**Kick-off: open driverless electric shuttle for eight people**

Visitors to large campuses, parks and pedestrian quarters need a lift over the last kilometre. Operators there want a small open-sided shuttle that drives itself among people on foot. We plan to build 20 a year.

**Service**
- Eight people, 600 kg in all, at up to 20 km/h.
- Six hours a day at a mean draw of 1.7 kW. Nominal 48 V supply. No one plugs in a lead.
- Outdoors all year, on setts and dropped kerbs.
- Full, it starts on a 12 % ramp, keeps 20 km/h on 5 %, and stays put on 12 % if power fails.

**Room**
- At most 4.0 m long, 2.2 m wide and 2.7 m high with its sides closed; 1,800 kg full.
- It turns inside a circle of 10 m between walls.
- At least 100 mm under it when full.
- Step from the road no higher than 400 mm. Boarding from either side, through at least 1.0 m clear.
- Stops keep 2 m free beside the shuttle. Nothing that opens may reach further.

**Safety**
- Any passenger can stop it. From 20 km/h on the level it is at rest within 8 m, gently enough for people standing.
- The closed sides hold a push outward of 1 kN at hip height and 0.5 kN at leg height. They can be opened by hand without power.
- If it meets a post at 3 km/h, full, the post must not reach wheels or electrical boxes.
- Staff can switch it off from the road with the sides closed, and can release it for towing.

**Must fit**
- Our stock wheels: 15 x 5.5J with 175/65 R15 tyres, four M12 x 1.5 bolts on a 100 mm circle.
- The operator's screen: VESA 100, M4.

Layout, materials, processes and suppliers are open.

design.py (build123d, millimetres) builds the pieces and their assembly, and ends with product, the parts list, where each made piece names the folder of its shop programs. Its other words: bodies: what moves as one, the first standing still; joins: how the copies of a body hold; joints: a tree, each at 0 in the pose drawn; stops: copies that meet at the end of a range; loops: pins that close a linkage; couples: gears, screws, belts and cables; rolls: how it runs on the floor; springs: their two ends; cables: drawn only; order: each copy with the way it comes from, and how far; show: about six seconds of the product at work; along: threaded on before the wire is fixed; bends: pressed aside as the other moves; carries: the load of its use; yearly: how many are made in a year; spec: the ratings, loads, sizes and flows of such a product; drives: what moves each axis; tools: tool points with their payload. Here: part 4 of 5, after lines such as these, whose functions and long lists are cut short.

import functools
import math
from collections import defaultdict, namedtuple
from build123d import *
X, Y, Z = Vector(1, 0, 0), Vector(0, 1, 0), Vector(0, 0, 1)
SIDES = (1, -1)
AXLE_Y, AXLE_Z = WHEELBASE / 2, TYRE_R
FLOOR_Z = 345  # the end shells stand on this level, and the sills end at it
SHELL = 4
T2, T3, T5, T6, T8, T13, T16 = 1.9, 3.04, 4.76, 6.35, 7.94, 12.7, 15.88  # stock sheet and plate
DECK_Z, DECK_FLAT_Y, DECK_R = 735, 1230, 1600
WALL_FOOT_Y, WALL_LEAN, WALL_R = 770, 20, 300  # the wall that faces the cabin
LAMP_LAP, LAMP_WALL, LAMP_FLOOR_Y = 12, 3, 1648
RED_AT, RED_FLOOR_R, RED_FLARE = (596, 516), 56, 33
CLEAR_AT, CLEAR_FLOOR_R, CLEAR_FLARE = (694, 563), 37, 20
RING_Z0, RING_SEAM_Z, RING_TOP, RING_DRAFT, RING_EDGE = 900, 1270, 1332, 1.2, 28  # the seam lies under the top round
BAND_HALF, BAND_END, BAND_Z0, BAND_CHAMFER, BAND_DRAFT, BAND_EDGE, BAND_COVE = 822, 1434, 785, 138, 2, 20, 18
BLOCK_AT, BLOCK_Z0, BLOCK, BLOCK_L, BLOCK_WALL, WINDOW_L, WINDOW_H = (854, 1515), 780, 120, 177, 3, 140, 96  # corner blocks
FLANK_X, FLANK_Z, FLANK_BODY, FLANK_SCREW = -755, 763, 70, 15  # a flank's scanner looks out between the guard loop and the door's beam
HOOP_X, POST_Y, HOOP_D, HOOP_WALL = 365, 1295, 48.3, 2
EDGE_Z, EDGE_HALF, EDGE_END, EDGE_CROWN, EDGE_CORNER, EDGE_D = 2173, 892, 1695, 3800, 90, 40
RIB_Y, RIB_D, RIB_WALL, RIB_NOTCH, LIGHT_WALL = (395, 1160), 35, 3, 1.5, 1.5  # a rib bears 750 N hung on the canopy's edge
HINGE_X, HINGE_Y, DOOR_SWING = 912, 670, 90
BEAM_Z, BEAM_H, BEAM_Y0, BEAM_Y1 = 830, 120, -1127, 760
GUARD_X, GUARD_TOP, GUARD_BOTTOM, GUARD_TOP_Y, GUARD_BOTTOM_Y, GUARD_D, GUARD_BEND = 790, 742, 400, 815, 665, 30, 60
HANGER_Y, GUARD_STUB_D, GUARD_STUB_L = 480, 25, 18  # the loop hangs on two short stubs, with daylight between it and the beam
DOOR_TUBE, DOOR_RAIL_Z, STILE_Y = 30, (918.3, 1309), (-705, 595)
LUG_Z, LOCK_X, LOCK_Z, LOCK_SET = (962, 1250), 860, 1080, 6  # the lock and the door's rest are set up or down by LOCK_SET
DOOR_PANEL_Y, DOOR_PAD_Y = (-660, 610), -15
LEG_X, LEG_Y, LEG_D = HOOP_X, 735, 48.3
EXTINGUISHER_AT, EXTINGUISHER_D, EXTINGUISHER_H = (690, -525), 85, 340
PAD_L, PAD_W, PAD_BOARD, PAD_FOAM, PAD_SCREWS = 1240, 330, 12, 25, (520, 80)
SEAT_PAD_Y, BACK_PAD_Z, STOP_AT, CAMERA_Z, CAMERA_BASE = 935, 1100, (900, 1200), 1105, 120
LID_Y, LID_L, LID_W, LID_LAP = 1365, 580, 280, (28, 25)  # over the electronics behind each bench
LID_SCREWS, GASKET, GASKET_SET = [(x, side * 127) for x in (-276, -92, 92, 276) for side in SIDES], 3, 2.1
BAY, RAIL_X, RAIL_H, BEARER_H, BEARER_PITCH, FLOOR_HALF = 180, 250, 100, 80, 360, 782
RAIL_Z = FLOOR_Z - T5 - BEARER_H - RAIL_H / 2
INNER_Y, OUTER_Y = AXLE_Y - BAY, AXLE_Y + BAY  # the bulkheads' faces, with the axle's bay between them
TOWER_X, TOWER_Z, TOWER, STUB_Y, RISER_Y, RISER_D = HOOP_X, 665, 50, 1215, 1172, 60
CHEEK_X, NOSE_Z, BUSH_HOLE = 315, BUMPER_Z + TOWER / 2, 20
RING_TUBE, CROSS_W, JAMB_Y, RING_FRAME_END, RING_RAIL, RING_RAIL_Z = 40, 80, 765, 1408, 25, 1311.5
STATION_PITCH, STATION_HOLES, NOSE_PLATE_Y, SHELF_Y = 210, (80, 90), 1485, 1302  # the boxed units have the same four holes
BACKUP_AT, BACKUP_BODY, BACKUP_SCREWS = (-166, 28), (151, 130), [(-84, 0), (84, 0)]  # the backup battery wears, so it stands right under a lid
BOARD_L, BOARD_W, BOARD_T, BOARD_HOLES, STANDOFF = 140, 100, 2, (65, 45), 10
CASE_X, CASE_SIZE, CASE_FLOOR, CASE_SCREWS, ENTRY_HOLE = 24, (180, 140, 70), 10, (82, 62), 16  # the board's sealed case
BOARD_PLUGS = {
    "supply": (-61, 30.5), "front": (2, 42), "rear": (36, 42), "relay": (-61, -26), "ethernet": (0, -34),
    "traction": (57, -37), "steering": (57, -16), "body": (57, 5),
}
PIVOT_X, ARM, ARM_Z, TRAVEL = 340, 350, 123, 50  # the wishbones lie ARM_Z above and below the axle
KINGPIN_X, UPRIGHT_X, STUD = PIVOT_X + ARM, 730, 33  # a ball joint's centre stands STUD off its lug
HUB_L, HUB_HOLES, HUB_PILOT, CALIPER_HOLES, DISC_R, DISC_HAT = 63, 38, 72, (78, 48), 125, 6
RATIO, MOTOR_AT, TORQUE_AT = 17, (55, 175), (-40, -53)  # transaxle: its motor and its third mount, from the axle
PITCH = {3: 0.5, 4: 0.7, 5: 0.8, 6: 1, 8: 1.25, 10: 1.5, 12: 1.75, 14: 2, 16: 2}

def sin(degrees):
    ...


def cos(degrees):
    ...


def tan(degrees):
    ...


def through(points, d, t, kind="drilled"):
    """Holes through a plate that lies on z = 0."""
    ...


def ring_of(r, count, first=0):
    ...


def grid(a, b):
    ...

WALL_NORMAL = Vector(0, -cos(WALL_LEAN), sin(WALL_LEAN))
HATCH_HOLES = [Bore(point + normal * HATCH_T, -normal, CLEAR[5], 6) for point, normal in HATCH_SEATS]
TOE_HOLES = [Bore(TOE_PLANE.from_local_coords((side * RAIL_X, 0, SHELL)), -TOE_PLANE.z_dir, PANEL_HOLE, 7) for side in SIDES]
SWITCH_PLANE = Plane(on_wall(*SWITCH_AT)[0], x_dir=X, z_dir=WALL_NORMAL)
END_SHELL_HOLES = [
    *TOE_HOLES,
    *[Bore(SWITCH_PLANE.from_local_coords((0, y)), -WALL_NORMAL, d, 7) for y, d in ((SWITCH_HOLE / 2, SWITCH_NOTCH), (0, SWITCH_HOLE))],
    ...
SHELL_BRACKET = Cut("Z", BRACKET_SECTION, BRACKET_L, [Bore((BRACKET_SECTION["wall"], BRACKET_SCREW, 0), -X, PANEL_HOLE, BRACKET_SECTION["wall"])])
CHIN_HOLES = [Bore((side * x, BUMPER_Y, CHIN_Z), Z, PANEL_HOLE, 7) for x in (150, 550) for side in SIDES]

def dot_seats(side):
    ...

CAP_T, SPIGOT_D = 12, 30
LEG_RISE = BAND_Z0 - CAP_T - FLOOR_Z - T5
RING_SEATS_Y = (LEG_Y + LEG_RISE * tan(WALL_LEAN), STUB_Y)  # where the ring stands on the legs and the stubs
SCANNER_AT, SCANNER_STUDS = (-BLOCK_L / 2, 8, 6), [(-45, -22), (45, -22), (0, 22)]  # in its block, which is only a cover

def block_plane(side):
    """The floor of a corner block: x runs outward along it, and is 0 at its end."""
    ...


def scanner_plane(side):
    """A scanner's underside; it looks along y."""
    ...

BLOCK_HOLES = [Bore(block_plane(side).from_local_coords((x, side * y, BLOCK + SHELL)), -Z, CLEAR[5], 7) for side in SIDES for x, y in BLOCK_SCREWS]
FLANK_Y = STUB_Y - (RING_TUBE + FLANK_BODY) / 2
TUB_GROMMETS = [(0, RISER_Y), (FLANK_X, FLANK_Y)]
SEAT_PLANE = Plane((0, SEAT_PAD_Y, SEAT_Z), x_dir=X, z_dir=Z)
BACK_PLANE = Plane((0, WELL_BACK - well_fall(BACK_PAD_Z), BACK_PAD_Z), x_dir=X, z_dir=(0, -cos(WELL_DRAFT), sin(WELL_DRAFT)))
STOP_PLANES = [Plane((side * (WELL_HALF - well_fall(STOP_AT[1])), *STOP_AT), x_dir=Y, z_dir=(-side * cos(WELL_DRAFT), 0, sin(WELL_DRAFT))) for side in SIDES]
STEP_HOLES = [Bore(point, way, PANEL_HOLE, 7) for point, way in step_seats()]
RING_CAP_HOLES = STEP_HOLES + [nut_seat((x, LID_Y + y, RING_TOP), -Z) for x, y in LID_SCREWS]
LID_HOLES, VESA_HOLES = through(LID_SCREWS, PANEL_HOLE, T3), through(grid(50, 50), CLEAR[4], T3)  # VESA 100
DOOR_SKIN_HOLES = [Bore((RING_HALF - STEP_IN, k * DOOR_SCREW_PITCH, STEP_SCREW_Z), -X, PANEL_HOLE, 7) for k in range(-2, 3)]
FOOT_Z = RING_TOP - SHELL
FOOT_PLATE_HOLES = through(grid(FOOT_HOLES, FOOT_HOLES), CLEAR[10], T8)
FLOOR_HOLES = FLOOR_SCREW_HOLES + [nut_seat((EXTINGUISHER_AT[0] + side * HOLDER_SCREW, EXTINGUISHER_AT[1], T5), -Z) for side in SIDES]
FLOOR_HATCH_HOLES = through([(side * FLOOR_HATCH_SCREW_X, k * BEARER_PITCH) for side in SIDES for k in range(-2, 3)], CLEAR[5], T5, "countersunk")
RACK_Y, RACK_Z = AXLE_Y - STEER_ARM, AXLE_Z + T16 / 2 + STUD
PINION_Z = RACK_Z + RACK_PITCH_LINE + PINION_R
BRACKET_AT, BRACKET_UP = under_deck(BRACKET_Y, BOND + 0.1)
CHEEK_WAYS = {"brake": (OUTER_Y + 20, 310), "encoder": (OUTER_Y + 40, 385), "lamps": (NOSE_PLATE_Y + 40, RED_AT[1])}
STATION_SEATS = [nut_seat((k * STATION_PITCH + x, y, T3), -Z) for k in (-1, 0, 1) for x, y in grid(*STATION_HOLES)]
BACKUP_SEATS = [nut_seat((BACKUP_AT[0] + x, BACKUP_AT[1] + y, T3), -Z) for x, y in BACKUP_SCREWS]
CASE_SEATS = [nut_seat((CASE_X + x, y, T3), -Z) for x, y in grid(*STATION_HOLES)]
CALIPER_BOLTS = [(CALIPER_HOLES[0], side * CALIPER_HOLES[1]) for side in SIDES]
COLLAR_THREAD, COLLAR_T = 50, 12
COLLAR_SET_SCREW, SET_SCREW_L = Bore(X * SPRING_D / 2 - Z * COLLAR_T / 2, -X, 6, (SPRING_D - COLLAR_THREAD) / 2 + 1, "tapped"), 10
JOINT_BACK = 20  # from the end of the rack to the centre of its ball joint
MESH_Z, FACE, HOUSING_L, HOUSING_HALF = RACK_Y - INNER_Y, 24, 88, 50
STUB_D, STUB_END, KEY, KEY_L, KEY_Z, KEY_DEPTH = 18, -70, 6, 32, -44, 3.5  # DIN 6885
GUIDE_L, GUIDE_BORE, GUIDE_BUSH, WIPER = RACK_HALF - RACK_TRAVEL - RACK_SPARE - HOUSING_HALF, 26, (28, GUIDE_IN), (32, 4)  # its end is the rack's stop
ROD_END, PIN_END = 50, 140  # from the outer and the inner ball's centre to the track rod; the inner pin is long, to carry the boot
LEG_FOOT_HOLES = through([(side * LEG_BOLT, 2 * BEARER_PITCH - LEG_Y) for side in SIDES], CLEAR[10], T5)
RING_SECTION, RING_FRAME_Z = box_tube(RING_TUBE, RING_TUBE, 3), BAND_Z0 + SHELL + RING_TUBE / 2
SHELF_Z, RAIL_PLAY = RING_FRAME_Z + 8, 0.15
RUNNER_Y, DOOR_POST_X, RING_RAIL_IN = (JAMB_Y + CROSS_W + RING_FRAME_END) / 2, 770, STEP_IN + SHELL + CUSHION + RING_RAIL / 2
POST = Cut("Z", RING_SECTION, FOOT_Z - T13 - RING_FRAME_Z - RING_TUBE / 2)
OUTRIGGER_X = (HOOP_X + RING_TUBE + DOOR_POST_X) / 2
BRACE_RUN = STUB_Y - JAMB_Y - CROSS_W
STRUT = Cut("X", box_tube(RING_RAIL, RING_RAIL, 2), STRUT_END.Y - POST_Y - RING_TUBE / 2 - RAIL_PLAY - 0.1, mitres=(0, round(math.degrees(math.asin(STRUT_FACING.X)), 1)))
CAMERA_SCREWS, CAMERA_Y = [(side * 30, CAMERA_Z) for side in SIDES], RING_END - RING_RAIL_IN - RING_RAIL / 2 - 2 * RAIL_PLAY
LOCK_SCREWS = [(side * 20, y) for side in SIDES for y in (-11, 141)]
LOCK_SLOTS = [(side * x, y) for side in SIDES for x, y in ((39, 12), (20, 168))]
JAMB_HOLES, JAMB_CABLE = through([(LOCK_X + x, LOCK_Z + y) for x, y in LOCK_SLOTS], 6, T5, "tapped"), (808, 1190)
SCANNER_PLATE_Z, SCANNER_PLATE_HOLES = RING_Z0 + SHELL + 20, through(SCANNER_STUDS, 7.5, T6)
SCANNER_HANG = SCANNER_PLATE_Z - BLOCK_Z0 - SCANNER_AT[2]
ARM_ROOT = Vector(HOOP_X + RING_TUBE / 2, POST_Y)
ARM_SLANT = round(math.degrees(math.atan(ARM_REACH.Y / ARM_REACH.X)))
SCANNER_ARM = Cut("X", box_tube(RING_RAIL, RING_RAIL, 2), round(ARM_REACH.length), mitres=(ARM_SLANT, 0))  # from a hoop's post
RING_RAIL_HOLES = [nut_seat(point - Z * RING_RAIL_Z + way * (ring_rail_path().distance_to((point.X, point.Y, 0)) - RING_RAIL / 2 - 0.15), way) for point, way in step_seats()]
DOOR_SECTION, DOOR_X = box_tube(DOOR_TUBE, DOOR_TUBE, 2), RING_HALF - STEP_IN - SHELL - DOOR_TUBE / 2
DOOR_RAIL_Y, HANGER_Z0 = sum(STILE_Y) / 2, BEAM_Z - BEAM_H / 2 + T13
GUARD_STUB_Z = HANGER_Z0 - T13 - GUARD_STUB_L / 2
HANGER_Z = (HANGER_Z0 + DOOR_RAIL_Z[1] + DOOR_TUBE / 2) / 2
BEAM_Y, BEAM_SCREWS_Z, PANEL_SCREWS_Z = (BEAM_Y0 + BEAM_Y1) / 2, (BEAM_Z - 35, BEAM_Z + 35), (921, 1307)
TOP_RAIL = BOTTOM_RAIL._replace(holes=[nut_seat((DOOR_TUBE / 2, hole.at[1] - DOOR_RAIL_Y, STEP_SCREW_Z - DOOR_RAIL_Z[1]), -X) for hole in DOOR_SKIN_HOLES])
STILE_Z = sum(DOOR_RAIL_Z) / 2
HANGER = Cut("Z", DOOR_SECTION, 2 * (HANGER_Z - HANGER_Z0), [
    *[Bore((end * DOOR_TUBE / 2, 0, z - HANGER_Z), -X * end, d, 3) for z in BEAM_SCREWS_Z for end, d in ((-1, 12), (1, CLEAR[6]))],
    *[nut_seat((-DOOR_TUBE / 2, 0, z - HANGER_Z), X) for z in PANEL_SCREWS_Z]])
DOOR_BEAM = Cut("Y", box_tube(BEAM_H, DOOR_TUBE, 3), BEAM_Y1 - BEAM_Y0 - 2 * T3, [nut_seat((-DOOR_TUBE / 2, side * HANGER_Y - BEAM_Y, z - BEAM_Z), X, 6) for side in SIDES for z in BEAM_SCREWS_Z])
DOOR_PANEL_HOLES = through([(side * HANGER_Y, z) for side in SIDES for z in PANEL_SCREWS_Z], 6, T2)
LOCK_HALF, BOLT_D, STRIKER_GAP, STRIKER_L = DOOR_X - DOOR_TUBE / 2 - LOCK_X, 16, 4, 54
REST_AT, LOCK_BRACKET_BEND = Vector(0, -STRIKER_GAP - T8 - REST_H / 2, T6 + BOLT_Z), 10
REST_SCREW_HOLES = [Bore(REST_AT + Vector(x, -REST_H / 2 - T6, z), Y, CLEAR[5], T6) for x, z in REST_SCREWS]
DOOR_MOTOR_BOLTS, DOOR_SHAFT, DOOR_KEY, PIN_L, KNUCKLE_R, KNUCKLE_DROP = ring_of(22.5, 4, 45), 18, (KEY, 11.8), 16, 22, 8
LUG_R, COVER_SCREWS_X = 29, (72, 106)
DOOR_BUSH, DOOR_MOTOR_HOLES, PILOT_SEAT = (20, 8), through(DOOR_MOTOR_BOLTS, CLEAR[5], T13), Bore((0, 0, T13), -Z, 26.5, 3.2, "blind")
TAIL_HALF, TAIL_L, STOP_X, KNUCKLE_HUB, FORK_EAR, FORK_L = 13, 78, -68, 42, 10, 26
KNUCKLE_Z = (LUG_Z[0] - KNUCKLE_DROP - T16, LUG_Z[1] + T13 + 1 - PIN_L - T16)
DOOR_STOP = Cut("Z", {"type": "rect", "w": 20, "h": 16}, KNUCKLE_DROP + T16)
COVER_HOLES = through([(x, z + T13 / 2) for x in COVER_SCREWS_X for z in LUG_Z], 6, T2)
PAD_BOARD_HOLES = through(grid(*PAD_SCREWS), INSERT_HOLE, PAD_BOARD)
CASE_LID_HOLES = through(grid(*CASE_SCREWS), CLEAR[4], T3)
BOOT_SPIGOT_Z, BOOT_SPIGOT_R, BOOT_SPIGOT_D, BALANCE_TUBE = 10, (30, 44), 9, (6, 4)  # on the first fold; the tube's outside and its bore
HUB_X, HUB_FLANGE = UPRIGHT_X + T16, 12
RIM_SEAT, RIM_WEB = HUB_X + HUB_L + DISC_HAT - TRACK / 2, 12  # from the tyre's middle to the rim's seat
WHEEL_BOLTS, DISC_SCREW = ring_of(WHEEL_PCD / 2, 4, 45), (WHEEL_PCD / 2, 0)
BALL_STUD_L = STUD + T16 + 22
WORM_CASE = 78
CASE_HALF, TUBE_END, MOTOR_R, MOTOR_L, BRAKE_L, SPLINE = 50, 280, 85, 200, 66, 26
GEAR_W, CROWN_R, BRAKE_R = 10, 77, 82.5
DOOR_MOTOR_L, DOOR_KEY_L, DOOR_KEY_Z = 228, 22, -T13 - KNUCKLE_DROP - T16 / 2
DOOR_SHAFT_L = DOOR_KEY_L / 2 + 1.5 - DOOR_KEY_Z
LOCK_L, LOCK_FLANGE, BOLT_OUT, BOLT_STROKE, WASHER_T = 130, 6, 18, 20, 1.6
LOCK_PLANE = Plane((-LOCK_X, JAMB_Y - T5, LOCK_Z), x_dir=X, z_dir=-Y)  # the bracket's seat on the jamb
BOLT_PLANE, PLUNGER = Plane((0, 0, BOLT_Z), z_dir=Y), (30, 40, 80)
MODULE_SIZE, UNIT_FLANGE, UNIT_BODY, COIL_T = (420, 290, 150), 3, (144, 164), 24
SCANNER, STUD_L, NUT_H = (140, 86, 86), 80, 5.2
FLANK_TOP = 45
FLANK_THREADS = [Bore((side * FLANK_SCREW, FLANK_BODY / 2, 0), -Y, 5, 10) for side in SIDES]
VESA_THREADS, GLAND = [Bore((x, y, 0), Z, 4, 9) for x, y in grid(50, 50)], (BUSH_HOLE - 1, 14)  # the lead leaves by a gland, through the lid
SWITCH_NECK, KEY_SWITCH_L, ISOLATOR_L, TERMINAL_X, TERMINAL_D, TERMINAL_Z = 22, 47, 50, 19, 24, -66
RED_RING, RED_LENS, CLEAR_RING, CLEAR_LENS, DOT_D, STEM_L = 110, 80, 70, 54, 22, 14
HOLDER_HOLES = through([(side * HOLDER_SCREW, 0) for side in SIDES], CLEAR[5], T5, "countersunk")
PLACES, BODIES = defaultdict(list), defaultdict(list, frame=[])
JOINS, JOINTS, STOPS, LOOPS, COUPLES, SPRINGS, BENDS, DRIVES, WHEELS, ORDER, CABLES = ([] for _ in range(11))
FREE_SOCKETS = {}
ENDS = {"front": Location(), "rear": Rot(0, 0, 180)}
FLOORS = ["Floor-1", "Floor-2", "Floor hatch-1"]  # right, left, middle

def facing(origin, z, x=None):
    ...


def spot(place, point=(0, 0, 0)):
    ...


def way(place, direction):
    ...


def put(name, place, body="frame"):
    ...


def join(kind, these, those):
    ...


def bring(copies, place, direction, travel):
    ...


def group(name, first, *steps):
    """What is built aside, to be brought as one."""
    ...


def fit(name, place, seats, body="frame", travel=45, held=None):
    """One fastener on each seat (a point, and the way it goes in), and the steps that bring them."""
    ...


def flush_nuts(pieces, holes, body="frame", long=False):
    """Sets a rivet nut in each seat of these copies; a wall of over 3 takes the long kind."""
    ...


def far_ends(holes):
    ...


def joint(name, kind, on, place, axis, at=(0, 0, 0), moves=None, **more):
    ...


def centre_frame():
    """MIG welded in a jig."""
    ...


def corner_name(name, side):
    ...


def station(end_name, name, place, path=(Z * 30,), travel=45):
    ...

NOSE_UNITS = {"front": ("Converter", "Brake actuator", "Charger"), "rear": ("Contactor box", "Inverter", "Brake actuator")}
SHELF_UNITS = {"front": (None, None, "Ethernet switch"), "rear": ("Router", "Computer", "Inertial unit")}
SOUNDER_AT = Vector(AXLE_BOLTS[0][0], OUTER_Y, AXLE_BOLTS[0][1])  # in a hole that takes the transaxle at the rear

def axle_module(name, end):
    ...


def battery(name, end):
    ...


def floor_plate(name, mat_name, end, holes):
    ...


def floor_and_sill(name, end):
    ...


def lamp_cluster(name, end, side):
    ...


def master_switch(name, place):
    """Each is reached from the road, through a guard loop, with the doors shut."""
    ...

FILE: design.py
def end_bodywork(name, end):
    shell, chin, recess = put("End shell", end), put("Chin", end), put("Recess panel", end)
    steps = []
    for side in SIDES:
        panel, cluster = lamp_cluster(name, end, side)
        join("glue", panel, shell)
        steps += bring(cluster, end, -Y, 100)
    seats = [end * facing(BRACKET_AT + X * side * (CHEEK_X + T3), BRACKET_UP.cross(X * side), X * side) for side in SIDES]
    brackets = [put("Shell bracket", seat) for seat in seats]
    join("glue", brackets, shell)
    join("glue", recess, chin)
    steps += fit("Grommet", end, [((0, RISER_Y, DECK_Z), -Z)]) + flush_nuts(shell, END_SHELL_HOLES, long=True) + bring(brackets, end, -Z, 30)
    steps += master_switch(name, end * SWITCH_PLANE.location)
    ORDER.extend(bring(group(f"{name} end shell", shell, steps), end, Z, 650) + fit("Panel screw, nylon patch", end, TOE_HOLES, travel=25))
    for seat in seats:
        ORDER.extend(fit("Panel screw, nylon patch", seat, SHELL_BRACKET.holes, travel=25))
    valance = group(f"{name} valance", chin, bring(recess, end, Z, 200))  # four screws drop it, and bare the units in the nose
    ORDER.extend(bring(valance, end, -Z, 170) + fit("Panel screw, nylon patch", end, CHIN_HOLES))
    ORDER.extend(bring(put("Hatch", end), end, WALL_NORMAL, 40) + fit("Panel screw, nylon patch", end, HATCH_HOLES))
    ORDER.extend(fit("Deck buffer", end, [((side * TOWER_X, STUB_Y, DECK_Z), -Z) for side in SIDES], travel=70))
    for side in SIDES:  # TIG welded
        foot = end * Pos(side * LEG_X, LEG_Y, FLOOR_Z)
        parts = [put("Leg foot", foot), put("Leg cap", end * Pos(side * LEG_X, RING_SEATS_Y[0], BAND_Z0 - CAP_T))]
        leg = put("Bench leg", foot * Pos(0, LEG_RISE * tan(WALL_LEAN) / 2, T5 + LEG_RISE / 2) * Rot(90 - WALL_LEAN, 0, 0))
        join("weld", leg, parts)
        unit = group(f"{corner_name(name, side)} bench leg", parts[0], bring(leg, end, Z, 20), bring(parts[1], end, Z, 20))
        ORDER.extend(bring(unit, end, Z, 20) + fit("Screw M10x30, thread lock", foot, LEG_FOOT_HOLES))


def pad(name, place, under, body="frame"):
    """Its steps, on a panel of the thickness under."""
    board, foam, cover = put("Pad board", place, body), put("Pad foam", place * Pos(0, 0, PAD_BOARD), body), put("Pad cover", place, body)
    join("glue", board, [foam, cover])
    inserts = fit("Wood insert", place, far_ends(PAD_BOARD_HOLES), body, 15, ("press", board))
    unit = group(f"{name} pad", board, inserts, bring(foam, place, Z, 20), bring(cover, place, Z, 50))
    return bring(unit, place, Z, 15) + fit("Pad screw, nylon patch", place, [((x, y, -under), Z) for x, y in grid(*PAD_SCREWS)], body, 20)


def ring_frame(name, end):
    """MIG welded in a jig; then the two lugs are reamed in line. It carries the hinge of one door and the lock of the other."""
    cross = put("Cross tube", end * Pos(0, JAMB_Y + CROSS_W / 2, RING_FRAME_Z))
    rail = put("Ring rail", end * Pos(0, 0, RING_RAIL_Z))
    shelf = put("Equipment plate", end * Pos(0, SHELF_Y, SHELF_Z))
    camera = put("Camera plate", end * facing((0, CAMERA_Y, 0), -Y, X))
    post_z, steps, jambs, seals = FOOT_Z - T13 - POST.length / 2, [], [], []
    for side in SIDES:
        runner = put("Runner", end * Pos(side * HOOP_X, RUNNER_Y, RING_FRAME_Z))
        door_post, deep = ("Hinge post", CROSS_W) if side > 0 else ("Post", RING_TUBE)
        posts = [put("Post", end * Pos(side * HOOP_X, POST_Y, post_z)), put(door_post, end * Pos(side * DOOR_POST_X, JAMB_Y + deep / 2, post_z))]
        cap = put("Post plate", end * Pos(side * HOOP_X, POST_Y, FOOT_Z - T13))
        strut = put("Strut", end * facing((side * HOOP_X, POST_Y + RING_TUBE / 2 + STRUT.length / 2, FOOT_Z - T13 - RING_RAIL / 2 - 4), Z * side, Y))
        jambs.append(put("Jamb", end * facing((0, JAMB_Y - T5 * (side < 0), 0), -Y * side, X * side)))
        join("weld", runner, [cross, shelf, posts[0]])
        join("weld", posts[0], [cap, strut])
        join("weld", posts[1], cross)
        join("weld", jambs[-1], [cross, posts[1], rail])
        join("weld", strut, rail)
        steps += bring(runner, end, Y, 20) + bring(posts, end, Z, 20) + bring(strut, end, Y, 20) + bring(cap, end, Z, 20) + bring(jambs[-1], end, -Y, 20)
        slant = Vector(side * cos(ARM_SLANT), sin(ARM_SLANT))
        root = Vector(side * ARM_ROOT.X, ARM_ROOT.Y, SCANNER_PLATE_Z + T6 + RING_RAIL / 2)
        arm = put("Scanner arm", end * facing(root + slant * SCANNER_ARM.length / 2, Z * side, slant))
        plate = put("Scanner plate", end * scanner_plane(side).location * Pos(0, 0, SCANNER_HANG))
        join("weld", arm, [posts[0], plate])
        steps += bring(arm, end, X * side, 20) + bring(plate, end, -Z, 20)
        seals += fit("Foot seal", end * Pos(side * HOOP_X, POST_Y, FOOT_Z), [((0, 0, 0), -Z)], travel=20, held=("glue", cap))
        outrigger = put("Outrigger", end * facing((side * OUTRIGGER_X, STUB_Y, RING_FRAME_Z), Z * side, X * side))
        join("weld", outrigger, runner)
        steps += bring(outrigger, end, X * side, 20)
        if side > 0:
            brace = put("Brace", end * facing((DOOR_POST_X, STUB_Y - BRACE_RUN / 2, RING_FRAME_Z + (RING_TUBE + BRACE_RUN) / 2), X, Y - Z))
            join("weld", brace, [outrigger, posts[1]])
            steps += bring(brace, end, (Y + Z).normalized(), 20)
    join("weld", camera, rail)
    lugs = [put(lug, end * Pos(HINGE_X, HINGE_Y, z)) for lug, z in zip(("Lower lug", "Upper lug"), LUG_Z)]
    join("weld", lugs, jambs[0])
    steps += bring(shelf, end, Z, 20) + bring(rail, end, Y, 20) + bring(camera, end, -Y, 20) + bring(lugs, end, -Y, 20)
    stop = put("Door stop", end * Pos(HINGE_X + STOP_X, HINGE_Y - TAIL_HALF - DOOR_STOP.section["h"] / 2, LUG_Z[0] - DOOR_STOP.length / 2))
    join("weld", stop, lugs[0])
    steps += bring(stop, end, -Z, 20)
    steps += fit("Hinge bush", end, [((HINGE_X, HINGE_Y, LUG_Z[1] + T13), -Z)], held=("press", lugs[1]))
    bush = put("Door bush", end * Pos(HINGE_X, HINGE_Y, LUG_Z[0]))  # keeps the door's side load off the gear motor
    join("press", bush, lugs[0])
    steps += bring(bush, end, -Z, 20) + flush_nuts(rail, RING_RAIL_HOLES) + seals
    steps += fit("Cushion washer", end * Pos(0, 0, RING_RAIL_Z), RING_RAIL_HOLES, travel=15, held=("glue", rail))
    steps += flush_nuts(shelf, STATION_SEATS[-4:] + BACKUP_SEATS + CASE_SEATS if name == "front" else STATION_SEATS, long=True)
    for side, jamb in zip(SIDES, jambs):
        steps += fit("Cable bush", end, [((side * JAMB_CABLE[0], JAMB_Y - T5, JAMB_CABLE[1]), Y)], travel=20, held=("press", jamb))
    lens = end * facing((0, CAMERA_Y, CAMERA_Z), Y, X)
    steps += bring(put("Stereo camera", lens), end, Y, 20) + fit("Screw M5x10, thread lock", lens, [((x, 0, -T3), Z) for x, z in CAMERA_SCREWS])
    flank = end * Pos(FLANK_X, FLANK_Y, RING_FRAME_Z)
    steps += bring(put("Flank scanner", flank), end, -Y, 20) + fit("Screw M5x10, thread lock", flank * Pos(0, RING_SECTION["wall"], 0), FLANK_THREADS, travel=55)
    steps += door_lock(lock_name("rear" if name == "front" else "front"), end * LOCK_PLANE.location)
    door, hinge = door_name(name), end * Pos(HINGE_X, HINGE_Y, LUG_Z[0])
    motor = [put("Door motor", hinge * Pos(0, 0, T13)), put("Door motor shaft", hinge * Pos(0, 0, T13), door)]
    steps += [{"put": motor, "path": [[0, 0, DOOR_SHAFT_L + 3], way(end, -Y * 100)]}] + fit("Screw M5x20, thread lock", hinge, far_ends(DOOR_MOTOR_HOLES))
    key = put("Door key", hinge * facing((DOOR_SHAFT / 2 - KEY_DEPTH, 0, T13 + DOOR_KEY_Z), X, Z), door)
    join("press", key, motor[1])
    steps += bring(key, end, X, 15)
    joint(door, "hinge", "frame", hinge, Z, range=[0, DOOR_SWING], after={lock_name(name): BOLT_STROKE})
    DRIVES.append({"joint": door, "by": motor, "rated": 50, "peak": 70, "speed": 25})  # its clutch slips at 49 N on the door's edge
    return group(f"{name} ring frame", cross, steps)


def door_name(name):
    return "right door" if name == "front" else "left door"


def lock_name(name):
    return f"{door_name(name)} lock"


def door_lock(name, seat):
    """Its spring shoots the bolt, and power or the knob draws it, so a door stays locked when the supply fails."""
    steps = bring(put("Lock bracket", seat), seat, Z, 20) + fit("Washer M6", seat, through(LOCK_SLOTS, 6, T6), travel=10)
    steps += fit("Screw M6x16, thread lock", seat, through(LOCK_SLOTS, 6, T6 + WASHER_T))
    place = seat * Pos(0, 0, T6)
    unit = [put("Door lock", place), put("Door lock bolt", place * BOLT_PLANE.location, name)]
    joint(name, "slide", "frame", place * BOLT_PLANE.location, Z, range=[0, BOLT_STROKE])
    STOPS.extend({"joint": name, "at": at, "between": unit} for at in (0, BOLT_STROKE))
    DRIVES.append({"joint": name, "by": unit, "rated": 20, "peak": 40, "speed": 100})
    return steps + bring(unit, place, Z, 20) + fit("Screw M6x12, thread lock", place, through(LOCK_SCREWS, 6, LOCK_FLANGE))


def scanner(name, end, side):
    """Hangs from the frame on three studs, whose nuts aim it. The block slides on over it."""
    label, seat, place = corner_name(name, side), end * scanner_plane(side).location, end * block_plane(side).location
    studs = fit("Aiming stud, thread lock", seat, through(SCANNER_STUDS, 6, SCANNER[2] + STUD_L - 10), travel=20)
    unit = group(f"{label} scanner", put("Laser scanner", seat), studs, fit("Aiming nut", seat, through(SCANNER_STUDS, 6, SCANNER_HANG - NUT_H), travel=30))
    ORDER.append({"put": [unit], "path": [[0, 0, -50], way(place, X * 220)]})
    ORDER.extend(fit("Aiming nut", seat, through(SCANNER_STUDS, 6, SCANNER_HANG + T6), travel=20))
    block = put(f"{'Right' if side > 0 else 'Left'} corner block", place)
    window = put("Scanner window", place * facing((-BLOCK_L / 2, side * (BLOCK / 2 - BLOCK_WALL), BLOCK / 2), -Y * side, X))
    join("glue", window, block)
    ORDER.extend(bring(group(f"{label} corner block", block, bring(window, place, -X, 190)), place, X, 190))


def controller(place):
    board, top = place * Pos(0, 0, CASE_FLOOR + STANDOFF), place * Pos(0, 0, CASE_SIZE[2])
    lid = group("case lid", put("Case lid", top), fit("Cable entry", top, through(BOARD_PLUGS.values(), ENTRY_HOLE, T3), travel=15))
    steps = fit("Standoff", place, through(grid(*BOARD_HOLES), 3, CASE_FLOOR), travel=70) + bring(put("Controller board", board), place, Z, 60)
    steps += fit("Screw M3x6", board, through(grid(*BOARD_HOLES), 3, BOARD_T), travel=60) + bring(lid, place, Z, 20) + fit("Screw M4x10, nylon patch", top, CASE_LID_HOLES)
    unit = group("controller", put("Board case", place), steps)
    ORDER.extend(bring(unit, place, Z, 30) + fit("Screw M5x16, nylon patch", place, through(grid(*STATION_HOLES), 5, UNIT_FLANGE)))


def ring(name, end):
    """The cap and its bench are only screwed on. For service they slide up the hoops' posts, and bare all that is inside."""
    tub, dark, strip = put("Ring tub", end), put("Dark window", end), put("Seam strip", end)
    join("glue", [dark, strip], tub)
    steps = bring(dark, end, Y, 280) + bring(strip, end, Z, 30) + fit("Grommet", end, [((x, y, BAND_Z0 + SHELL), -Z) for x, y in TUB_GROMMETS])
    ORDER.extend(bring(group(f"{name} ring tub", tub, steps), end, Z, 30))
    ORDER.extend(bring(ring_frame(name, end), end, Z, 560))
    ORDER.extend(fit("Screw M12x25, thread lock", end, [((side * HOOP_X, y, BAND_Z0 + SHELL + RING_SECTION["wall"]), -Z) for side in SIDES for y in RING_SEATS_Y], travel=70))
    for side in SIDES:
        scanner(name, end, side)
    ORDER.extend(fit("Tapping screw", end, BLOCK_HOLES))
    shelf = end * Pos(0, SHELF_Y, SHELF_Z + T3)
    for k, unit in enumerate(SHELF_UNITS[name], -1):
        if unit:  # later it comes out by the lid, with a long ball-end key
            ORDER.extend(station(name, unit, shelf * Pos(k * STATION_PITCH, 0, 0), (Z * 130, Z * 400 - X * 20 * k)))
    if name == "front":
        controller(shelf * Pos(CASE_X, 0, 0))
    cap, bench = put("Ring cap", end), put("Bench", end)
    join("glue", cap, bench)
    steps = flush_nuts(cap, RING_CAP_HOLES, long=True) + bring(bench, end, -Z, 60)
    steps += pad(f"{name} seat", end * SEAT_PLANE.location, SHELL) + pad(f"{name} back", end * BACK_PLANE.location, SHELL)
    for plane in STOP_PLANES:
        place = end * plane.location
        steps += bring(put("Stop button", place), place, Z, 60) + fit("Stop button nut", place, [((0, 0, -SHELL), Z)], travel=55)
    ORDER.extend(bring(group(f"{name} bench", cap, steps), end, Z, 560) + fit("Panel screw, nylon patch", end, [(hole.at - hole.along * 0.15, hole.along) for hole in STEP_HOLES]))
    if name == "front":
        ORDER.extend(station(name, "Backup battery", shelf * Pos(*BACKUP_AT, 0), (Z * 520,), 530))
    lid = end * Pos(0, LID_Y, RING_TOP + GASKET_SET)
    plate, gasket = put("Service lid", lid), put("Lid gasket", lid * Pos(0, 0, -GASKET))
    on_top = put("Touch screen" if name == "front" else "Antenna", lid * Pos(0, 0, T3))
    join("glue", plate, [gasket, on_top])  # the gasket is self-adhesive; the unit is bedded in sealant
    unit = group(f"{name} lid", plate, bring(gasket, end, -Z, 10), bring(on_top, end, Z, 20), fit("Screw M4x10, nylon patch", lid, far_ends(VESA_HOLES)))
    ORDER.extend(bring(unit, end, Z, 20) + fit("Panel screw, nylon patch", lid, LID_HOLES))


def door(name, end):
    """Its frame is TIG welded. It hangs on the upper pin, and the motor's shaft is the lower one.

    The lock's bracket is set so that the rest just bears on the striker.
    The knuckles are bored in line after welding, in a jig that lifts the free end by the 6 mm that the door sags; it is drawn as it hangs.
    """
    body, here = door_name(name), end * Pos(DOOR_X, 0, 0)
    rails = [put(rail, here * Pos(0, DOOR_RAIL_Y, z), body) for rail, z in zip(("Bottom rail", "Top rail"), DOOR_RAIL_Z)]
    stiles = [put("Stile", here * Pos(0, y, STILE_Z), body) for y in STILE_Y]
    hangers = [put("Hanger", here * Pos(-DOOR_TUBE, side * HANGER_Y, HANGER_Z), body) for side in SIDES]
    tabs = [put("Guard tab", end * Pos(GUARD_X, side * HANGER_Y, HANGER_Z0 - T13), body) for side in SIDES]
    stubs = [put("Guard stub", end * Pos(GUARD_X, side * HANGER_Y, GUARD_STUB_Z), body) for side in SIDES]
    halves = [put("Guard half", end * facing((GUARD_X, 0, 0), X * side, Y * side), body) for side in SIDES]
    bar = put("Guard bar", end * Pos(GUARD_X, 0, (GUARD_TOP + GUARD_BOTTOM) / 2), body)
    knuckles = [put(knuckle, end * Pos(HINGE_X, HINGE_Y, z), body) for knuckle, z in zip(("Lower knuckle", "Upper knuckle"), KNUCKLE_Z)]
    join("weld", rails, stiles + hangers)
    striker = put("Striker", end * Pos(LOCK_X, STILE_Y[0], LOCK_Z - STRIKER_GAP - T8), body)
    join("weld", knuckles, stiles[1])
    join("weld", striker, stiles[0])
    number = list(ENDS).index(name)
    STOPS.append({"joint": body, "at": 0, "between": [stiles[0], f"Door lock-{2 - number}"]})
    STOPS.append({"joint": body, "at": DOOR_SWING, "between": [knuckles[0], f"Door stop-{number + 1}"]})
    join("weld", halves[0], [halves[1], bar])
    for hanger, tab, stub, half in zip(hangers, tabs, stubs, halves):
        join("weld", tab, [hanger, stub])
        join("weld", stub, half)
    steps = bring(stiles, end, Z, 20) + bring(rails[1], end, Z, 20) + bring(hangers, end, -X, 20) + bring(knuckles, end, Y, 40) + bring(tabs, end, -Z, 20)
    steps += bring(striker, end, -X, 20) + bring(stubs, end, -Z, 20) + bring(halves[0], end, -Z, 20) + bring(bar, end, -Y, 20) + bring(halves[1], end, -Y, 20)
    steps += flush_nuts(rails[1], TOP_RAIL.holes, body) + flush_nuts(hangers, HANGER.holes, body)
    ORDER.append({"put": [group(f"{body} frame", rails[0], steps)], "path": [[0, 0, -23], way(end, X * 300)]})
    ORDER.extend(fit("Hinge pin, thread lock", end, [((HINGE_X, HINGE_Y, KNUCKLE_Z[1] + T16), -Z)], body))
    ORDER.extend(fit("Set screw, thread lock", end, [((HINGE_X + DOOR_KEY[1] - 0.3 + SET_SCREW_L, HINGE_Y, KNUCKLE_Z[0] + T16 / 2), -X)], body))
    bracket = PLACES["Lock bracket"][1 - number]
    ORDER.append({**bring(put("Door rest", bracket * Pos(REST_AT)), end, -X, 60)[0], "aside": {f"Door lock bolt-{2 - number}": [0, 0, BOLT_STROKE]}})  # with the bolt drawn by its knob
    ORDER.extend(fit("Tapping screw", bracket, REST_SCREW_HOLES, travel=25))
    skin, beam = put("Door skin", end, body), put("Door beam", here * Pos(0, BEAM_Y, BEAM_Z), body)
    lip = put("Finger guard", end, body)
    join("glue", skin, [rails[0], lip])
    ORDER.extend(bring(group(f"{body} skin", skin, bring(lip, end, Y, 20)), end, X, 120) + fit("Panel screw, nylon patch", end, DOOR_SKIN_HOLES, body))
    caps = [put("Beam cap", here * facing((0, BEAM_Y + k * DOOR_BEAM.length / 2, BEAM_Z), Y * k, Z), body) for k in SIDES]
    join("weld", caps, beam)
    nuts = flush_nuts(beam, DOOR_BEAM.holes, body)
    ORDER.extend(bring(group(f"{body} beam", beam, bring(caps[0], end, Y, 20), bring(caps[1], end, -Y, 20), nuts), end, X, 80))
    ORDER.extend(fit("Screw M6x12, thread lock", here, [((-DOOR_TUBE / 2 - DOOR_SECTION["wall"], side * HANGER_Y, z), X) for side in SIDES for z in BEAM_SCREWS_Z], body, 50))
    cover = end * facing((HINGE_X, HINGE_Y - LUG_R - T2, 0), Y, -X)
    ORDER.extend(bring(put("Hinge cover", cover), end, -X, 170) + fit("Panel screw, nylon patch", cover, far_ends(COVER_HOLES), travel=25))
    inside = here * facing((-1.5 * DOOR_TUBE - T2, 0, 0), X, Y)
    unit = group(f"{body} panel", put("Door panel", inside, body), pad(body, inside * facing((DOOR_PAD_Y, STILE_Z, 0), -Z, X), T2, body))
    ORDER.extend(bring(unit, end, -X, 30) + fit("Panel screw, nylon patch", inside, far_ends(DOOR_PANEL_HOLES), body))


def canopy():
    """TIG welded."""
    here = Location()
    hoops = [put("Hoop", facing((side * HOOP_X, 0, 0), X, Y)) for side in SIDES]
    edges = [put("Edge tube", end * Pos(0, 0, EDGE_Z)) for end in ENDS.values()]
    seats = [Pos(x, y, FOOT_Z) for x, y in grid(HOOP_X, POST_Y)]
    feet = [put("Hoop foot", place) for place in seats]
    ribs = []
    for end, edge in zip(ENDS.values(), edges):
        ribs += [put(rib, end * facing((0, y, EDGE_Z), -Y, X)) for rib, y in zip(("Middle rib", "End rib"), RIB_Y)]
        join("weld", ribs[-2:], [edge, *hoops])
    join("weld", edges[0], edges[1])
    for k, foot in enumerate(feet):
        join("weld", foot, hoops[k // 2])
    skin = put("Canopy skin", here)
    join("glue", skin, edges)
    steps = bring(hoops, here, -Z, 30) + bring(ribs[1:], here, Z, 30) + bring(edges[0], here, Y, 1250) + bring(edges[1], here, -Y, 1250)  # they slide in along the copes
    unit = group("canopy", ribs[0], steps, bring(feet, here, -Z, 20), bring(skin, here, Z, 100))
    ORDER.extend(bring(unit, here, Z, 30))
    for place in seats:
        ORDER.extend(fit("Screw M10x20, thread lock", place, FOOT_PLATE_HOLES))


def road_wheel(wheel, face):
    place = face * Pos(0, 0, DISC_HAT - RIM_SEAT)
    rim, tyre = put("Rim", place, wheel), put("Tyre", place, wheel)
    ORDER.extend(bring([rim, tyre], place, Z, 220) + fit("Wheel bolt", place, through(WHEEL_BOLTS, 12, RIM_SEAT + RIM_WEB), wheel, 60))
    WHEELS.append([wheel, tyre])


def extinguisher():
    place = Pos(*EXTINGUISHER_AT, FLOOR_Z)
    holder, bottle = put("Extinguisher holder", place), put("Extinguisher", place * Pos(0, 0, T5))
    join("clamp", bottle, holder)
    ORDER.extend(flush_nuts(FLOORS[0], FLOOR_HOLES, long=True) + bring(holder, place, Z, 20) + fit("Sunk screw M5x16", place, HOLDER_HOLES, travel=60) + bring(bottle, place, Z, 60))


# ---------------------------------------------------------------- wiring
POWER, SIGNAL = "orange rubber", "black rubber"
WINDOW_Z, TRUNK_Z, CLIMB_Y, PLUG_Y, LANE_PITCH = 608, 238, 950, 16 - UNIT_BODY[1] / 2, 16


def laid(d, corners, body):
    """Straight runs with round bends."""
    corners = [Vector(corner) for corner in corners]
    runs = [b - a for a, b in zip(corners, corners[1:])]
    ways = [run.normalized() for run in runs]
    backs = [0, *[3.2 * d * tan(a.get_angle(b) / 2) for a, b in zip(ways, ways[1:])], 0]
    points = []
    for k, (run, along) in enumerate(zip(runs, ways)):
        share = min(1, 0.95 * run.length / (backs[k] + backs[k + 1]))
        points += [[body, spot(Location(), point), way(Location(), along)] for point in (corners[k] + along * backs[k] * share, corners[k + 1] - along * backs[k + 1] * share)]
    return points


def cable(d, finish, corners, upright=None, tail=()):
    """A wheel's lead goes on from the frame to its tail on the upright in a free loop, slack for steering and bump together."""
    CABLES.append({"d": d, "finish": finish, "through": laid(d, corners, "frame") + (laid(d, tail, upright) if upright else [])})


def at_end(name, *points):
    return [spot(ENDS[name], point) for point in points]


def plug(name, unit, rise):
    """Down into the unit's next free socket, from rise above it."""
    top = FREE_SOCKETS[name, unit].pop(0)
    return [top + Z * rise, top]


def board_plug(which, z):
    """Down through its own entry in the case's lid."""
    x, y = CASE_X + BOARD_PLUGS[which][0], SHELF_Y + BOARD_PLUGS[which][1]
    return [(x, y, z), (x, y, SHELF_Z + T3 + CASE_FLOOR + STANDOFF + BOARD_T)]


def lane_x(lane):
    return RAIL_X + 42 + LANE_PITCH * lane


def climb(name, side, lane, as_far=NOSE_PLATE_Y + PLUG_Y):
    """From beside a main rail, up behind the cabin wall and through the bulkheads' windows."""
    x, window = side * lane_x(lane), side * (RAIL_X - 15 - LANE_PITCH * lane)
    return at_end(name, (x, CLIMB_Y, TRUNK_Z), (x, CLIMB_Y, WINDOW_Z - 110), (window, CLIMB_Y, WINDOW_Z), (window, as_far, WINDOW_Z))


def riser(name, slot, z):
    """Up through the two grommets, and along the back of the bench. Slot 0 is the middle, and twelve more lie round it."""
    x, y = ring_of(19, 12)[slot - 1] if slot else (0, 0)
    spread = 3 * x + 0.5 * y
    return at_end(name, (x, RISER_Y + y, WINDOW_Z + 25), (x, RISER_Y + y, SHELF_Z - 5), (spread, SHELF_Y - 98, SHELF_Z + 70), (spread, SHELF_Y - 98, z))


def to_rear(slot, z, lane):
    """From the front ring, along the left main rail, into the rear nose."""
    return riser("front", slot, z)[::-1] + climb("front", -1, lane, CLIMB_Y + 120)[::-1] + climb("rear", 1, lane)


def to_nose(name, x):
    return at_end(name, (x, RISER_Y + 90, WINDOW_Z), (x, NOSE_PLATE_Y + PLUG_Y, WINDOW_Z))


def battery_wiring():
    """The modules are linked in parallel, under the bearers; the last link goes on to the contactor box, the plus one by way of the isolator."""
    top, ys = RAIL_Z - RAIL_H / 2 + MODULE_SIZE[2] + 10, [(1.5 - k) * BEARER_PITCH for k in range(4)]
    for d, finish, side, lane, offset in ((12, POWER, 1, 0, 60), (12, POWER, 1, 1, -60), (6, SIGNAL, -1, 0, 0)):
        def lead(y):
            return [(side * 175, y + offset, top + d / 2), (side * lane_x(lane), y + offset, top + d / 2), (side * lane_x(lane), y + offset, TRUNK_Z)]

        for y, following in zip(ys, ys[1:]):
            cable(d, finish, lead(y - 6) + lead(following + 6)[::-1])
        last, onward = lead(ys[-1] - 6), climb("rear", -side, lane) + plug("rear", "Contactor box", 110)
        if (side, lane) == (1, 0):
            x, outer, inner = -lane_x(lane), *[SWITCH_PLANE.from_local_coords((k * TERMINAL_X, -TERMINAL_D / 2, TERMINAL_Z)) for k in (-1, 1)]
            under, below = (terminal - SWITCH_PLANE.y_dir * drop for terminal, drop in ((outer, 110), (inner, 55)))
            cable(d, finish, last + at_end("rear", (x, under.Y, TRUNK_Z), (x, under.Y, under.Z), under, outer))
            last, onward = at_end("rear", inner, below, (x, below.Y, below.Z)), onward[1:]
        cable(d, finish, last + onward)


def drive_wiring():
    box, inverter = functools.partial(plug, "rear", "Contactor box"), functools.partial(plug, "rear", "Inverter")
    for k in range(2):
        cable(12, POWER, box(75 - 25 * k)[::-1] + inverter(100 - 25 * k))
    for k, d in enumerate((12, 12, 12, 6)):  # three phases and the encoder
        x, z = CASE_HALF + 64 + 24 * k, AXLE_Z + MOTOR_AT[1] + MOTOR_R + 5
        cable(d, POWER if k < 3 else SIGNAL, at_end("rear", (x, AXLE_Y + MOTOR_AT[0] + 35, z), (x, NOSE_PLATE_Y + PLUG_Y, z)) + inverter(80))
    cable(7, SIGNAL, box(30)[::-1] + inverter(55))  # traction bus, 24 V and the stop's two channels
    brake = Vector(CASE_HALF + MOTOR_L + 18, AXLE_Y + MOTOR_AT[0] + BRAKE_R * cos(30), AXLE_Z + MOTOR_AT[1] + BRAKE_R * sin(30))
    cable(5, SIGNAL, at_end("rear", brake, (brake.X, NOSE_PLATE_Y + PLUG_Y, brake.Z)) + inverter(70))
    cable(7, SIGNAL, inverter(45)[::-1] + plug("rear", "Brake actuator", 35))  # the same, carried on
    steering = Vector(235, INNER_Y - T5 - 48, PINION_Z + 42)
    cable(10, POWER, at_end("rear", steering, steering + X * 40, (steering.X + 40, CLIMB_Y - 30, WINDOW_Z - 70), (-100, CLIMB_Y + 10, WINDOW_Z - 50), (-100, NOSE_PLATE_Y + PLUG_Y, WINDOW_Z - 50)) + box(100))
    cable(10, POWER, at_end("front", steering, (lane_x(2), steering.Y, steering.Z), (lane_x(2), steering.Y, TRUNK_Z)) + climb("rear", -1, 2) + box(110))
    coil = [(130, OUTER_Y - 70, RAIL_Z - RAIL_H / 2), (130, OUTER_Y - 70, 255), (130, OUTER_Y + 26, 255), (130, OUTER_Y + 26, 430)]
    cable(10, POWER, coil + plug("front", "Charger", 66))
    for lane, unit in enumerate(("Charger", "Charger", "Converter"), 3):
        cable(10, POWER, plug("front", unit, 110)[::-1] + climb("front", 1, lane)[::-1] + climb("rear", -1, lane) + box(110))

def control_wiring():
    box, converter, backup, switch, computer = (functools.partial(plug, *unit) for unit in (
        ("rear", "Contactor box"), ("front", "Converter"), ("front", "Backup battery"), ("front", "Ethernet switch"), ("rear", "Computer")))
    # 24 V
    cable(9, SIGNAL, converter(120)[::-1] + to_nose("front", -60)[::-1] + riser("front", 6, 1000) + backup(68))
    cable(9, SIGNAL, converter(150)[::-1] + climb("front", -1, 1)[::-1] + climb("rear", 1, 1) + box(140))
    cable(7, SIGNAL, converter(80)[::-1] + plug("front", "Brake actuator", 40))
    cable(7, SIGNAL, backup(45)[::-1] + board_plug("supply", 977))
    cable(6, SIGNAL, backup(160)[::-1] + switch(215))
    cable(8, SIGNAL, backup(100)[::-1] + riser("front", 11, 1032)[::-1] + to_nose("front", 35) + plug("front", "Brake actuator", 80))
    cable(8, SIGNAL, backup(128)[::-1] + to_rear(12, 1060, 11) + plug("rear", "Brake actuator", 140))
    key = at_end("front", *[SWITCH_PLANE.from_local_coords((0, 0, -k)) for k in (KEY_SWITCH_L, KEY_SWITCH_L + 40)])
    cable(5, SIGNAL, key + climb("front", -1, 12)[1:] + converter(180))
    cable(7, SIGNAL, box(150)[::-1] + to_nose("rear", -40)[::-1] + riser("rear", 3, 1030) + computer(118))
    # Ethernet
    cable(7, SIGNAL, board_plug("ethernet", 935)[::-1] + switch(58))
    cable(6, SIGNAL, computer(35)[::-1] + plug("rear", "Router", 75))
    cable(6, SIGNAL, computer(50)[::-1] + plug("rear", "Inertial unit", 90))
    cable(11, SIGNAL, switch(145)[::-1] + riser("front", 0, 1020)[::-1] + climb("front", -1, 2, CLIMB_Y + 120)[::-1] + climb("rear", 1, 2, CLIMB_Y + 120) + riser("rear", 0, 1000) + computer(88))
    # Traction bus: board, front brake actuator, contactor box
    cable(7, SIGNAL, board_plug("traction", 960)[::-1] + riser("front", 1, 960)[::-1] + to_nose("front", 15) + plug("front", "Brake actuator", 100))
    cable(7, SIGNAL, plug("front", "Brake actuator", 120)[::-1] + climb("front", -1, 3)[::-1] + climb("rear", 1, 3) + box(140))
    # Steering bus: board, front motor, rear motor
    cap = Vector(0, INNER_Y - T5 - WORM_CASE - 9, PINION_Z)
    cable(7, SIGNAL, board_plug("steering", 1040)[::-1] + riser("front", 8, 1040)[::-1] + [(0, INNER_Y + 20, WINDOW_Z - 30), cap + Z * 140, cap + Z * 28])
    front, rear = (at_end(name, cap - Z * 28, cap - Z * 80, cap - Z * 80 + X * side * lane_x(4), (side * lane_x(4), cap.Y, TRUNK_Z)) for name, side in zip(ENDS, (-1, 1)))
    cable(7, SIGNAL, front + rear[::-1])
    # Body bus, and the relay's lead
    cable(7, SIGNAL, board_plug("body", 1000)[::-1] + to_rear(10, 1000, 5) + box(140))
    cable(7, SIGNAL, board_plug("relay", 950)[::-1] + to_rear(7, 950, 6) + box(140))


def ring_wiring(name):
    hub, lane_y = "Ethernet switch" if name == "front" else "Computer", SHELF_Y - 48
    for side in SIDES:
        lens = [block_plane(side).from_local_coords((x, 0, BLOCK / 2 + 10)) for x in (-(BLOCK_L + SCANNER[0]) / 2, -BLOCK_L - 190)]
        cable(7, SIGNAL, at_end(name, *lens, lens[1] + Z * 210) + plug(name, hub, 150))
    flank = Vector(FLANK_X, FLANK_Y, RING_FRAME_Z + FLANK_TOP)
    cable(7, SIGNAL, at_end(name, flank, flank + Z * 260, (flank.X, lane_y, flank.Z + 260), (60 - HOOP_X, lane_y, flank.Z + 260)) + plug(name, hub, 200))
    cable(6, SIGNAL, at_end(name, (65, CAMERA_Y, CAMERA_Z), (65, SHELF_Y + 30, CAMERA_Z)) + plug(name, hub, 120))
    cable(7, SIGNAL, at_end(name, (0, LID_Y, RING_TOP + GASKET_SET + T3 - GLAND[1]), (0, LID_Y, RING_TOP - 160)) + plug(name, hub if name == "front" else "Router", 150))
    buttons = [[plane.from_local_coords((0, 0, -k)) for k in (47, 75)] for plane in STOP_PLANES]
    right, left = ([*tail, (tail[1].X, lane_y + 12, tail[1].Z)] for tail in buttons)
    cable(6, SIGNAL, at_end(name, *right, *left[::-1]))  # both channels, from one stop button to the other
    x, z = JAMB_CABLE
    motor = [(HINGE_X - 22, HINGE_Y, z), (x, HINGE_Y, z)]
    lock = [(LOCK_HALF - LOCK_X, -STILE_Y[0], z), (-x, -STILE_Y[0], z)]
    stop = [buttons[1][0] - Z * 7, buttons[1][1] - Z * 16]
    for d, lead, slot, lane in ((7, motor, 2, 7), (6, lock, 4, 8), (6, stop, 5, 9)):  # each goes to the contactor box
        last = Vector(lead[-1])
        corners = at_end(name, *lead, (last.X, lane_y, last.Z), (math.copysign(HOOP_X - 60, last.X), lane_y, last.Z))
        onward = to_rear(slot, 1080, lane) if name == "front" else riser(name, slot, 1080)[::-1] + to_nose(name, -35 - 12 * slot)
        cable(d, SIGNAL, corners + onward + plug("rear", "Contactor box", 140))


def nose_wiring(name):
    actuator, (lamp_y, lamp_z) = (NOSE_UNITS[name].index("Brake actuator") - 1) * STATION_PITCH, CHEEK_WAYS["lamps"]
    reds = []
    for side in SIDES:
        stems = [(Vector(side * x, LAMP_FLOOR_Y, z), Y) for x, z in (RED_AT, CLEAR_AT)] + dot_seats(side)[::-1]
        tails = [at_end(name, point - normal * STEM_L, point - normal * (STEM_L + 22 + 14 * (k == 0))) for k, (point, normal) in enumerate(stems)]
        reds.append(tails[0])
        for tail, following in zip(tails, tails[1:]):  # each lamp takes its own cores, and passes the others on
            cable(3, SIGNAL, tail + following[::-1])
        upright, (pipe_y, pipe_z), loop_x = f"{corner_name(name, side)} upright", CHEEK_WAYS["brake"], PIVOT_X + 60
        port = Vector(actuator + side * 15, NOSE_PLATE_Y - UNIT_BODY[1] / 2, pipe_z)
        pipe = at_end(name, port, (port.X, pipe_y, pipe_z), *[(side * loop_x, y, pipe_z) for y in (pipe_y, OUTER_Y - 20)])
        tail = [(side * x, AXLE_Y + y, 335) for x, y in ((KINGPIN_X - 30, 82), (KINGPIN_X - 30, 130), (HUB_X + 11, 130))]
        cable(7, SIGNAL, pipe, upright, at_end(name, *tail))  # brake pipe and hose
        through_cheek = [(side * x, *CHEEK_WAYS["encoder"]) for x in (CHEEK_X - 30, loop_x + 15)]
        lead = plug(name, "Brake actuator", 55)[::-1] + at_end(name, *through_cheek, (side * (loop_x + 15), OUTER_Y - 20, 370))
        tail = [(side * x, AXLE_Y + y, z) for x, y, z in ((KINGPIN_X - 35, 60, 390), (KINGPIN_X - 35, 92, 390), (HUB_X + 22, 92, 390), (HUB_X + 22, 29, 332))]
        cable(4, SIGNAL, lead, upright, at_end(name, *tail))  # wheel encoder
    cable(5, SIGNAL, reds[0] + at_end(name, *[(side * HOOP_X, lamp_y + 3.5, lamp_z) for side in SIDES]) + reds[1][::-1])
    if name == "front":
        sounder = SOUNDER_AT - Y * 40
        cable(7, SIGNAL, board_plug("front", 980)[::-1] + riser(name, 3, 980)[::-1] + [sounder + Z * 130, sounder + Z * 45])
        feed = [sounder + X * 45, sounder + X * 100, (sounder.X + 100, sounder.Y, lamp_z), (sounder.X + 100, lamp_y - 3, lamp_z)]
    else:
        feed = board_plug("rear", 1020)[::-1] + to_rear(9, 1020, 10) + at_end(name, (130, lamp_y - 3, lamp_z))
    cable(7, SIGNAL, feed + at_end(name, (HOOP_X, lamp_y - 3, lamp_z)) + reds[0][::-1])


def balance_tube(name):
    """Air passes under the rack from the boot that closes to the one that opens, since the wipers shut the way through the housing."""
    x, z = HOUSING_HALF + GUIDE_L + BOOT_SPIGOT_Z, RACK_Z - BOOT_SPIGOT_R[1]
    cable(BALANCE_TUBE[0], "black rubber", at_end(name, *[(side * x, RACK_Y, z - drop) for side, drop in ((1, 0), (1, 28), (-1, 28), (-1, 0))]))


def shuttle():
    centre_frame()
    hubs = [hub for name, end in ENDS.items() for hub in axle_module(name, end)]
    for name, end in ENDS.items():
        battery(name, end)
    for name, end in ENDS.items():
        floor_and_sill(name, end)
    floor_plate("Floor hatch", "Middle mat", Location(), FLOOR_HATCH_HOLES)
    for stage in (end_bodywork, ring, door):
        for name, end in ENDS.items():
            stage(name, end)
    canopy()
    extinguisher()
    for hub in hubs:
        road_wheel(*hub)
    battery_wiring()
    drive_wiring()
    control_wiring()
    for name in ENDS:
        ring_wiring(name)
        nose_wiring(name)
    for name in ENDS:
        balance_tube(name)


shuttle()


# ================================================================ what each piece is
def made(material, finish, *names, **more):
    return {name: {"folder": name.lower().replace(" ", "_"), "material": material, "finish": finish, **more} for name in names}


def bought(what, material, finish, grams, *threads):
    return {"bought": what, "material": material, "finish": finish, "grams": grams, **({"threads": list(threads)} if threads else {})}


def thread(male, d, start, stop, pitch=None):
    ends = [[0, 0, v] if isinstance(v, (int, float)) else list(v) for v in (start, stop)]
    return {"male": male, "d": d, "pitch": pitch or PITCH[d], "from": ends[0], "to": ends[1]}


def tapped(d, points, z0, z1, pitch=None):
    return [thread(False, d, (x, y, z0), (x, y, z1), pitch) for x, y in points]


STEEL, STAINLESS, SHEET_ALUMINIUM = "structural steel S355", "stainless steel 304", "aluminium 5052-H32"
WHITE, BLACK, GREY = "white plastic", "black paint", "dark grey plastic"
WHEEL = "alloy wheel 15 x 5.5J with tyre 175/65 R15"
HUB = "wheel hub unit, sealed double-row angular contact bearing 37 x 72, 4 x M12 on 100, with speed encoder"
BALL_JOINT, ROD_END_UNIT, RACK_JOINT = "press-in suspension ball joint 40 mm, M16 stud", "track rod end, sealed, M16 stud, M12 shank", "axial rack ball joint M14 / M12"
DAMPER = "coil-over damper, stroke 68, body M50 x 1.5, with bump and rebound stops, and sealed, lined eyes on hardened sleeves 12 x 20 x 27"
STEERING_MOTOR = "worm gear motor 48 V 300 W brushless, 20:1, 66 N m, hollow shaft 18, with spring-applied brake, absolute encoder and CAN drive, IP67"
TRANSAXLE, TRACTION_MOTOR = "transaxle gearbox 17:1 with differential, splash oil", "AC motor 48 V 7 kW 3000 rpm, 60 N m peak, with encoder and winding sensor"
PARKING_BRAKE, HALF_SHAFT = "spring-applied brake 24 V 50 W, 45 N m, sealed, with a latching hand release", "constant-velocity drive shaft, 350 between joints, with boots"
DOOR_MOTOR = "planetary gear motor 24 V 60 W brushless, 500:1, 50 N m, with a 70 N m slip clutch, output encoder and CAN drive"
DOOR_LOCK = "fail-secure solenoid bolt lock 24 V 15 W, sprung 16 mm bolt, stroke 20, 9 kN, with hand knob and two-channel door and bolt switch"
STOP_BUTTON = "emergency stop button, one piece, 2 NC contacts, mushroom head 40, for a 22.5 hole"
RED_LAMP, CLEAR_LAMP = "LED stop and tail lamp 24 V 3 W, 110 mm", "LED lamp 24 V 3 W, clear, 70 mm"

PIECES = {
    **made("ASA", WHITE, "End shell", "Chin", "Recess panel", "Hatch", "Right lamp panel", "Left lamp panel", "Sill", "Ring tub", "Ring cap", "Bench", "Door skin"),
    **made("PC", "#0b0d10 plastic", "Dark window", "Scanner window"),
    **made("PA12", "white paint", "Right corner block", "Left corner block"),
    **made(STAINLESS, "stainless steel", "Hoop", "Hoop foot", "Middle rib", "End rib", "Bench leg", "Leg foot", "Leg cap"),
    **made(STAINLESS, "white paint", "Edge tube"),
    **made("fabric", "#ebe7db fabric", "Canopy skin"),
    **made(STEEL, BLACK, "Main rail", "Bearer", "End bearer", "Side rail", "Rail plate", "Toe tab"),
    **made(STEEL, BLACK, "Inner bulkhead", "Outer bulkhead", "Bay rail", "Tower tube", "Horn", "Bumper beam", "Cheek", "Nose plate", "Equipment plate", "Damper lug", "Ring stub", "Torque tube", "Torque lug"),
    **made(STEEL, BLACK, "Pivot block", "Wishbone leg", "Wishbone nose", "Upright", "Ball lug", "Steering lug"),
    **made(STEEL, "white paint", "Cross tube", "Runner", "Post", "Hinge post", "Outrigger", "Brace", "Post plate", "Strut", "Ring rail", "Jamb", "Camera plate", "Upper lug", "Lower lug"),
    **made(STEEL, "white paint", "Door stop", "Scanner arm", "Scanner plate"),
    **made(SHEET_ALUMINIUM, "aluminium", "Floor", "Floor hatch", "Battery tray", "Case lid"),
    **made(SHEET_ALUMINIUM, BLACK, "Skid plate"),
    **made(SHEET_ALUMINIUM, "white paint", "Door panel", "Beam cap", "Service lid"),
    **made("aluminium 6063-T6", "white paint", "Door beam"),
    **made("aluminium 6063-T6", "aluminium", "Shell bracket"),
    **made("aluminium 6061-T6", "aluminium", "Rack housing", "Rack guide"),
    **made("aluminium 6061-T6", "aluminium", "Spring collar", threads=[thread(False, COLLAR_THREAD, -COLLAR_T, 6, 1.5)]),
    **made(SHEET_ALUMINIUM, "aluminium", "Guide saddle"),
    **made("steel C45", "chrome", "Spindle"),
    **made("steel C45", "zinc steel", "Track rod"),
    **made("alloy steel 42CrMo4", "steel", "Rack", "Pinion"),
    **made("spring steel", "red paint", "Spring"),
    **made(STAINLESS, "stainless steel", "Bottom rail", "Top rail", "Stile", "Hanger", "Guard half", "Guard bar", "Guard tab", "Upper knuckle", "Lower knuckle", "Striker"),
    **made("plywood", "plywood", "Pad board"),
    **made("foam", "grey foam", "Pad foam", "Lid gasket", "Foot seal"),
    **made("fabric", "#25272b fabric", "Pad cover"),
    **made("FR4", "green plastic", "Controller board"),
    **made(STEEL, "white paint", "Lock bracket"),
    **made("acetal (POM)", "black plastic", "Door rest"),
    **made(SHEET_ALUMINIUM, "white paint", "Hinge cover"),
    **made("rubber EPDM", "dark grey rubber", "Right mat", "Left mat", "Middle mat"),
    **made(STAINLESS, "stainless steel", "Guard stub"),
    **made(STEEL, BLACK, "Pivot tube"),
    "Rim": bought(WHEEL, "aluminium", "aluminium", 6800),
    "Tyre": bought(WHEEL, "rubber", "black rubber", 6900),
    "Hub housing": bought(HUB, "steel", "steel", 1400, *tapped(10, grid(HUB_HOLES, HUB_HOLES), 0, 11)),
    "Hub": bought(HUB, "steel", "steel", 1600, *tapped(12, WHEEL_BOLTS, HUB_L - HUB_FLANGE, HUB_L, 1.5), *tapped(5, [DISC_SCREW], HUB_L - HUB_FLANGE, HUB_L)),
    "Brake disc": bought("brake disc 250 x 12", "cast iron", "cast iron", 3900),
    "Caliper": bought("hydraulic brake caliper with pads, 38 mm piston", "cast iron", "dark grey paint", 2200, *tapped(10, CALIPER_BOLTS, 0, 11)),
    "Ball joint": bought(BALL_JOINT, "steel", "zinc steel", 250),
    "Ball stud": bought(BALL_JOINT, "steel", "zinc steel", 180, thread(True, 16, 2 - STUD - T16, -BALL_STUD_L)),
    "Rod end": bought(ROD_END_UNIT, "steel", "zinc steel", 290, thread(True, 12, (-36, 0, 0), (-ROD_END - 22, 0, 0))),
    "Rod end stud": bought(ROD_END_UNIT, "steel", "zinc steel", 180, thread(True, 16, 2 - STUD - T16, -BALL_STUD_L)),
    "Rack joint": bought(RACK_JOINT, "steel", "zinc steel", 165, thread(True, 14, -JOINT_BACK, -JOINT_BACK - 18)),
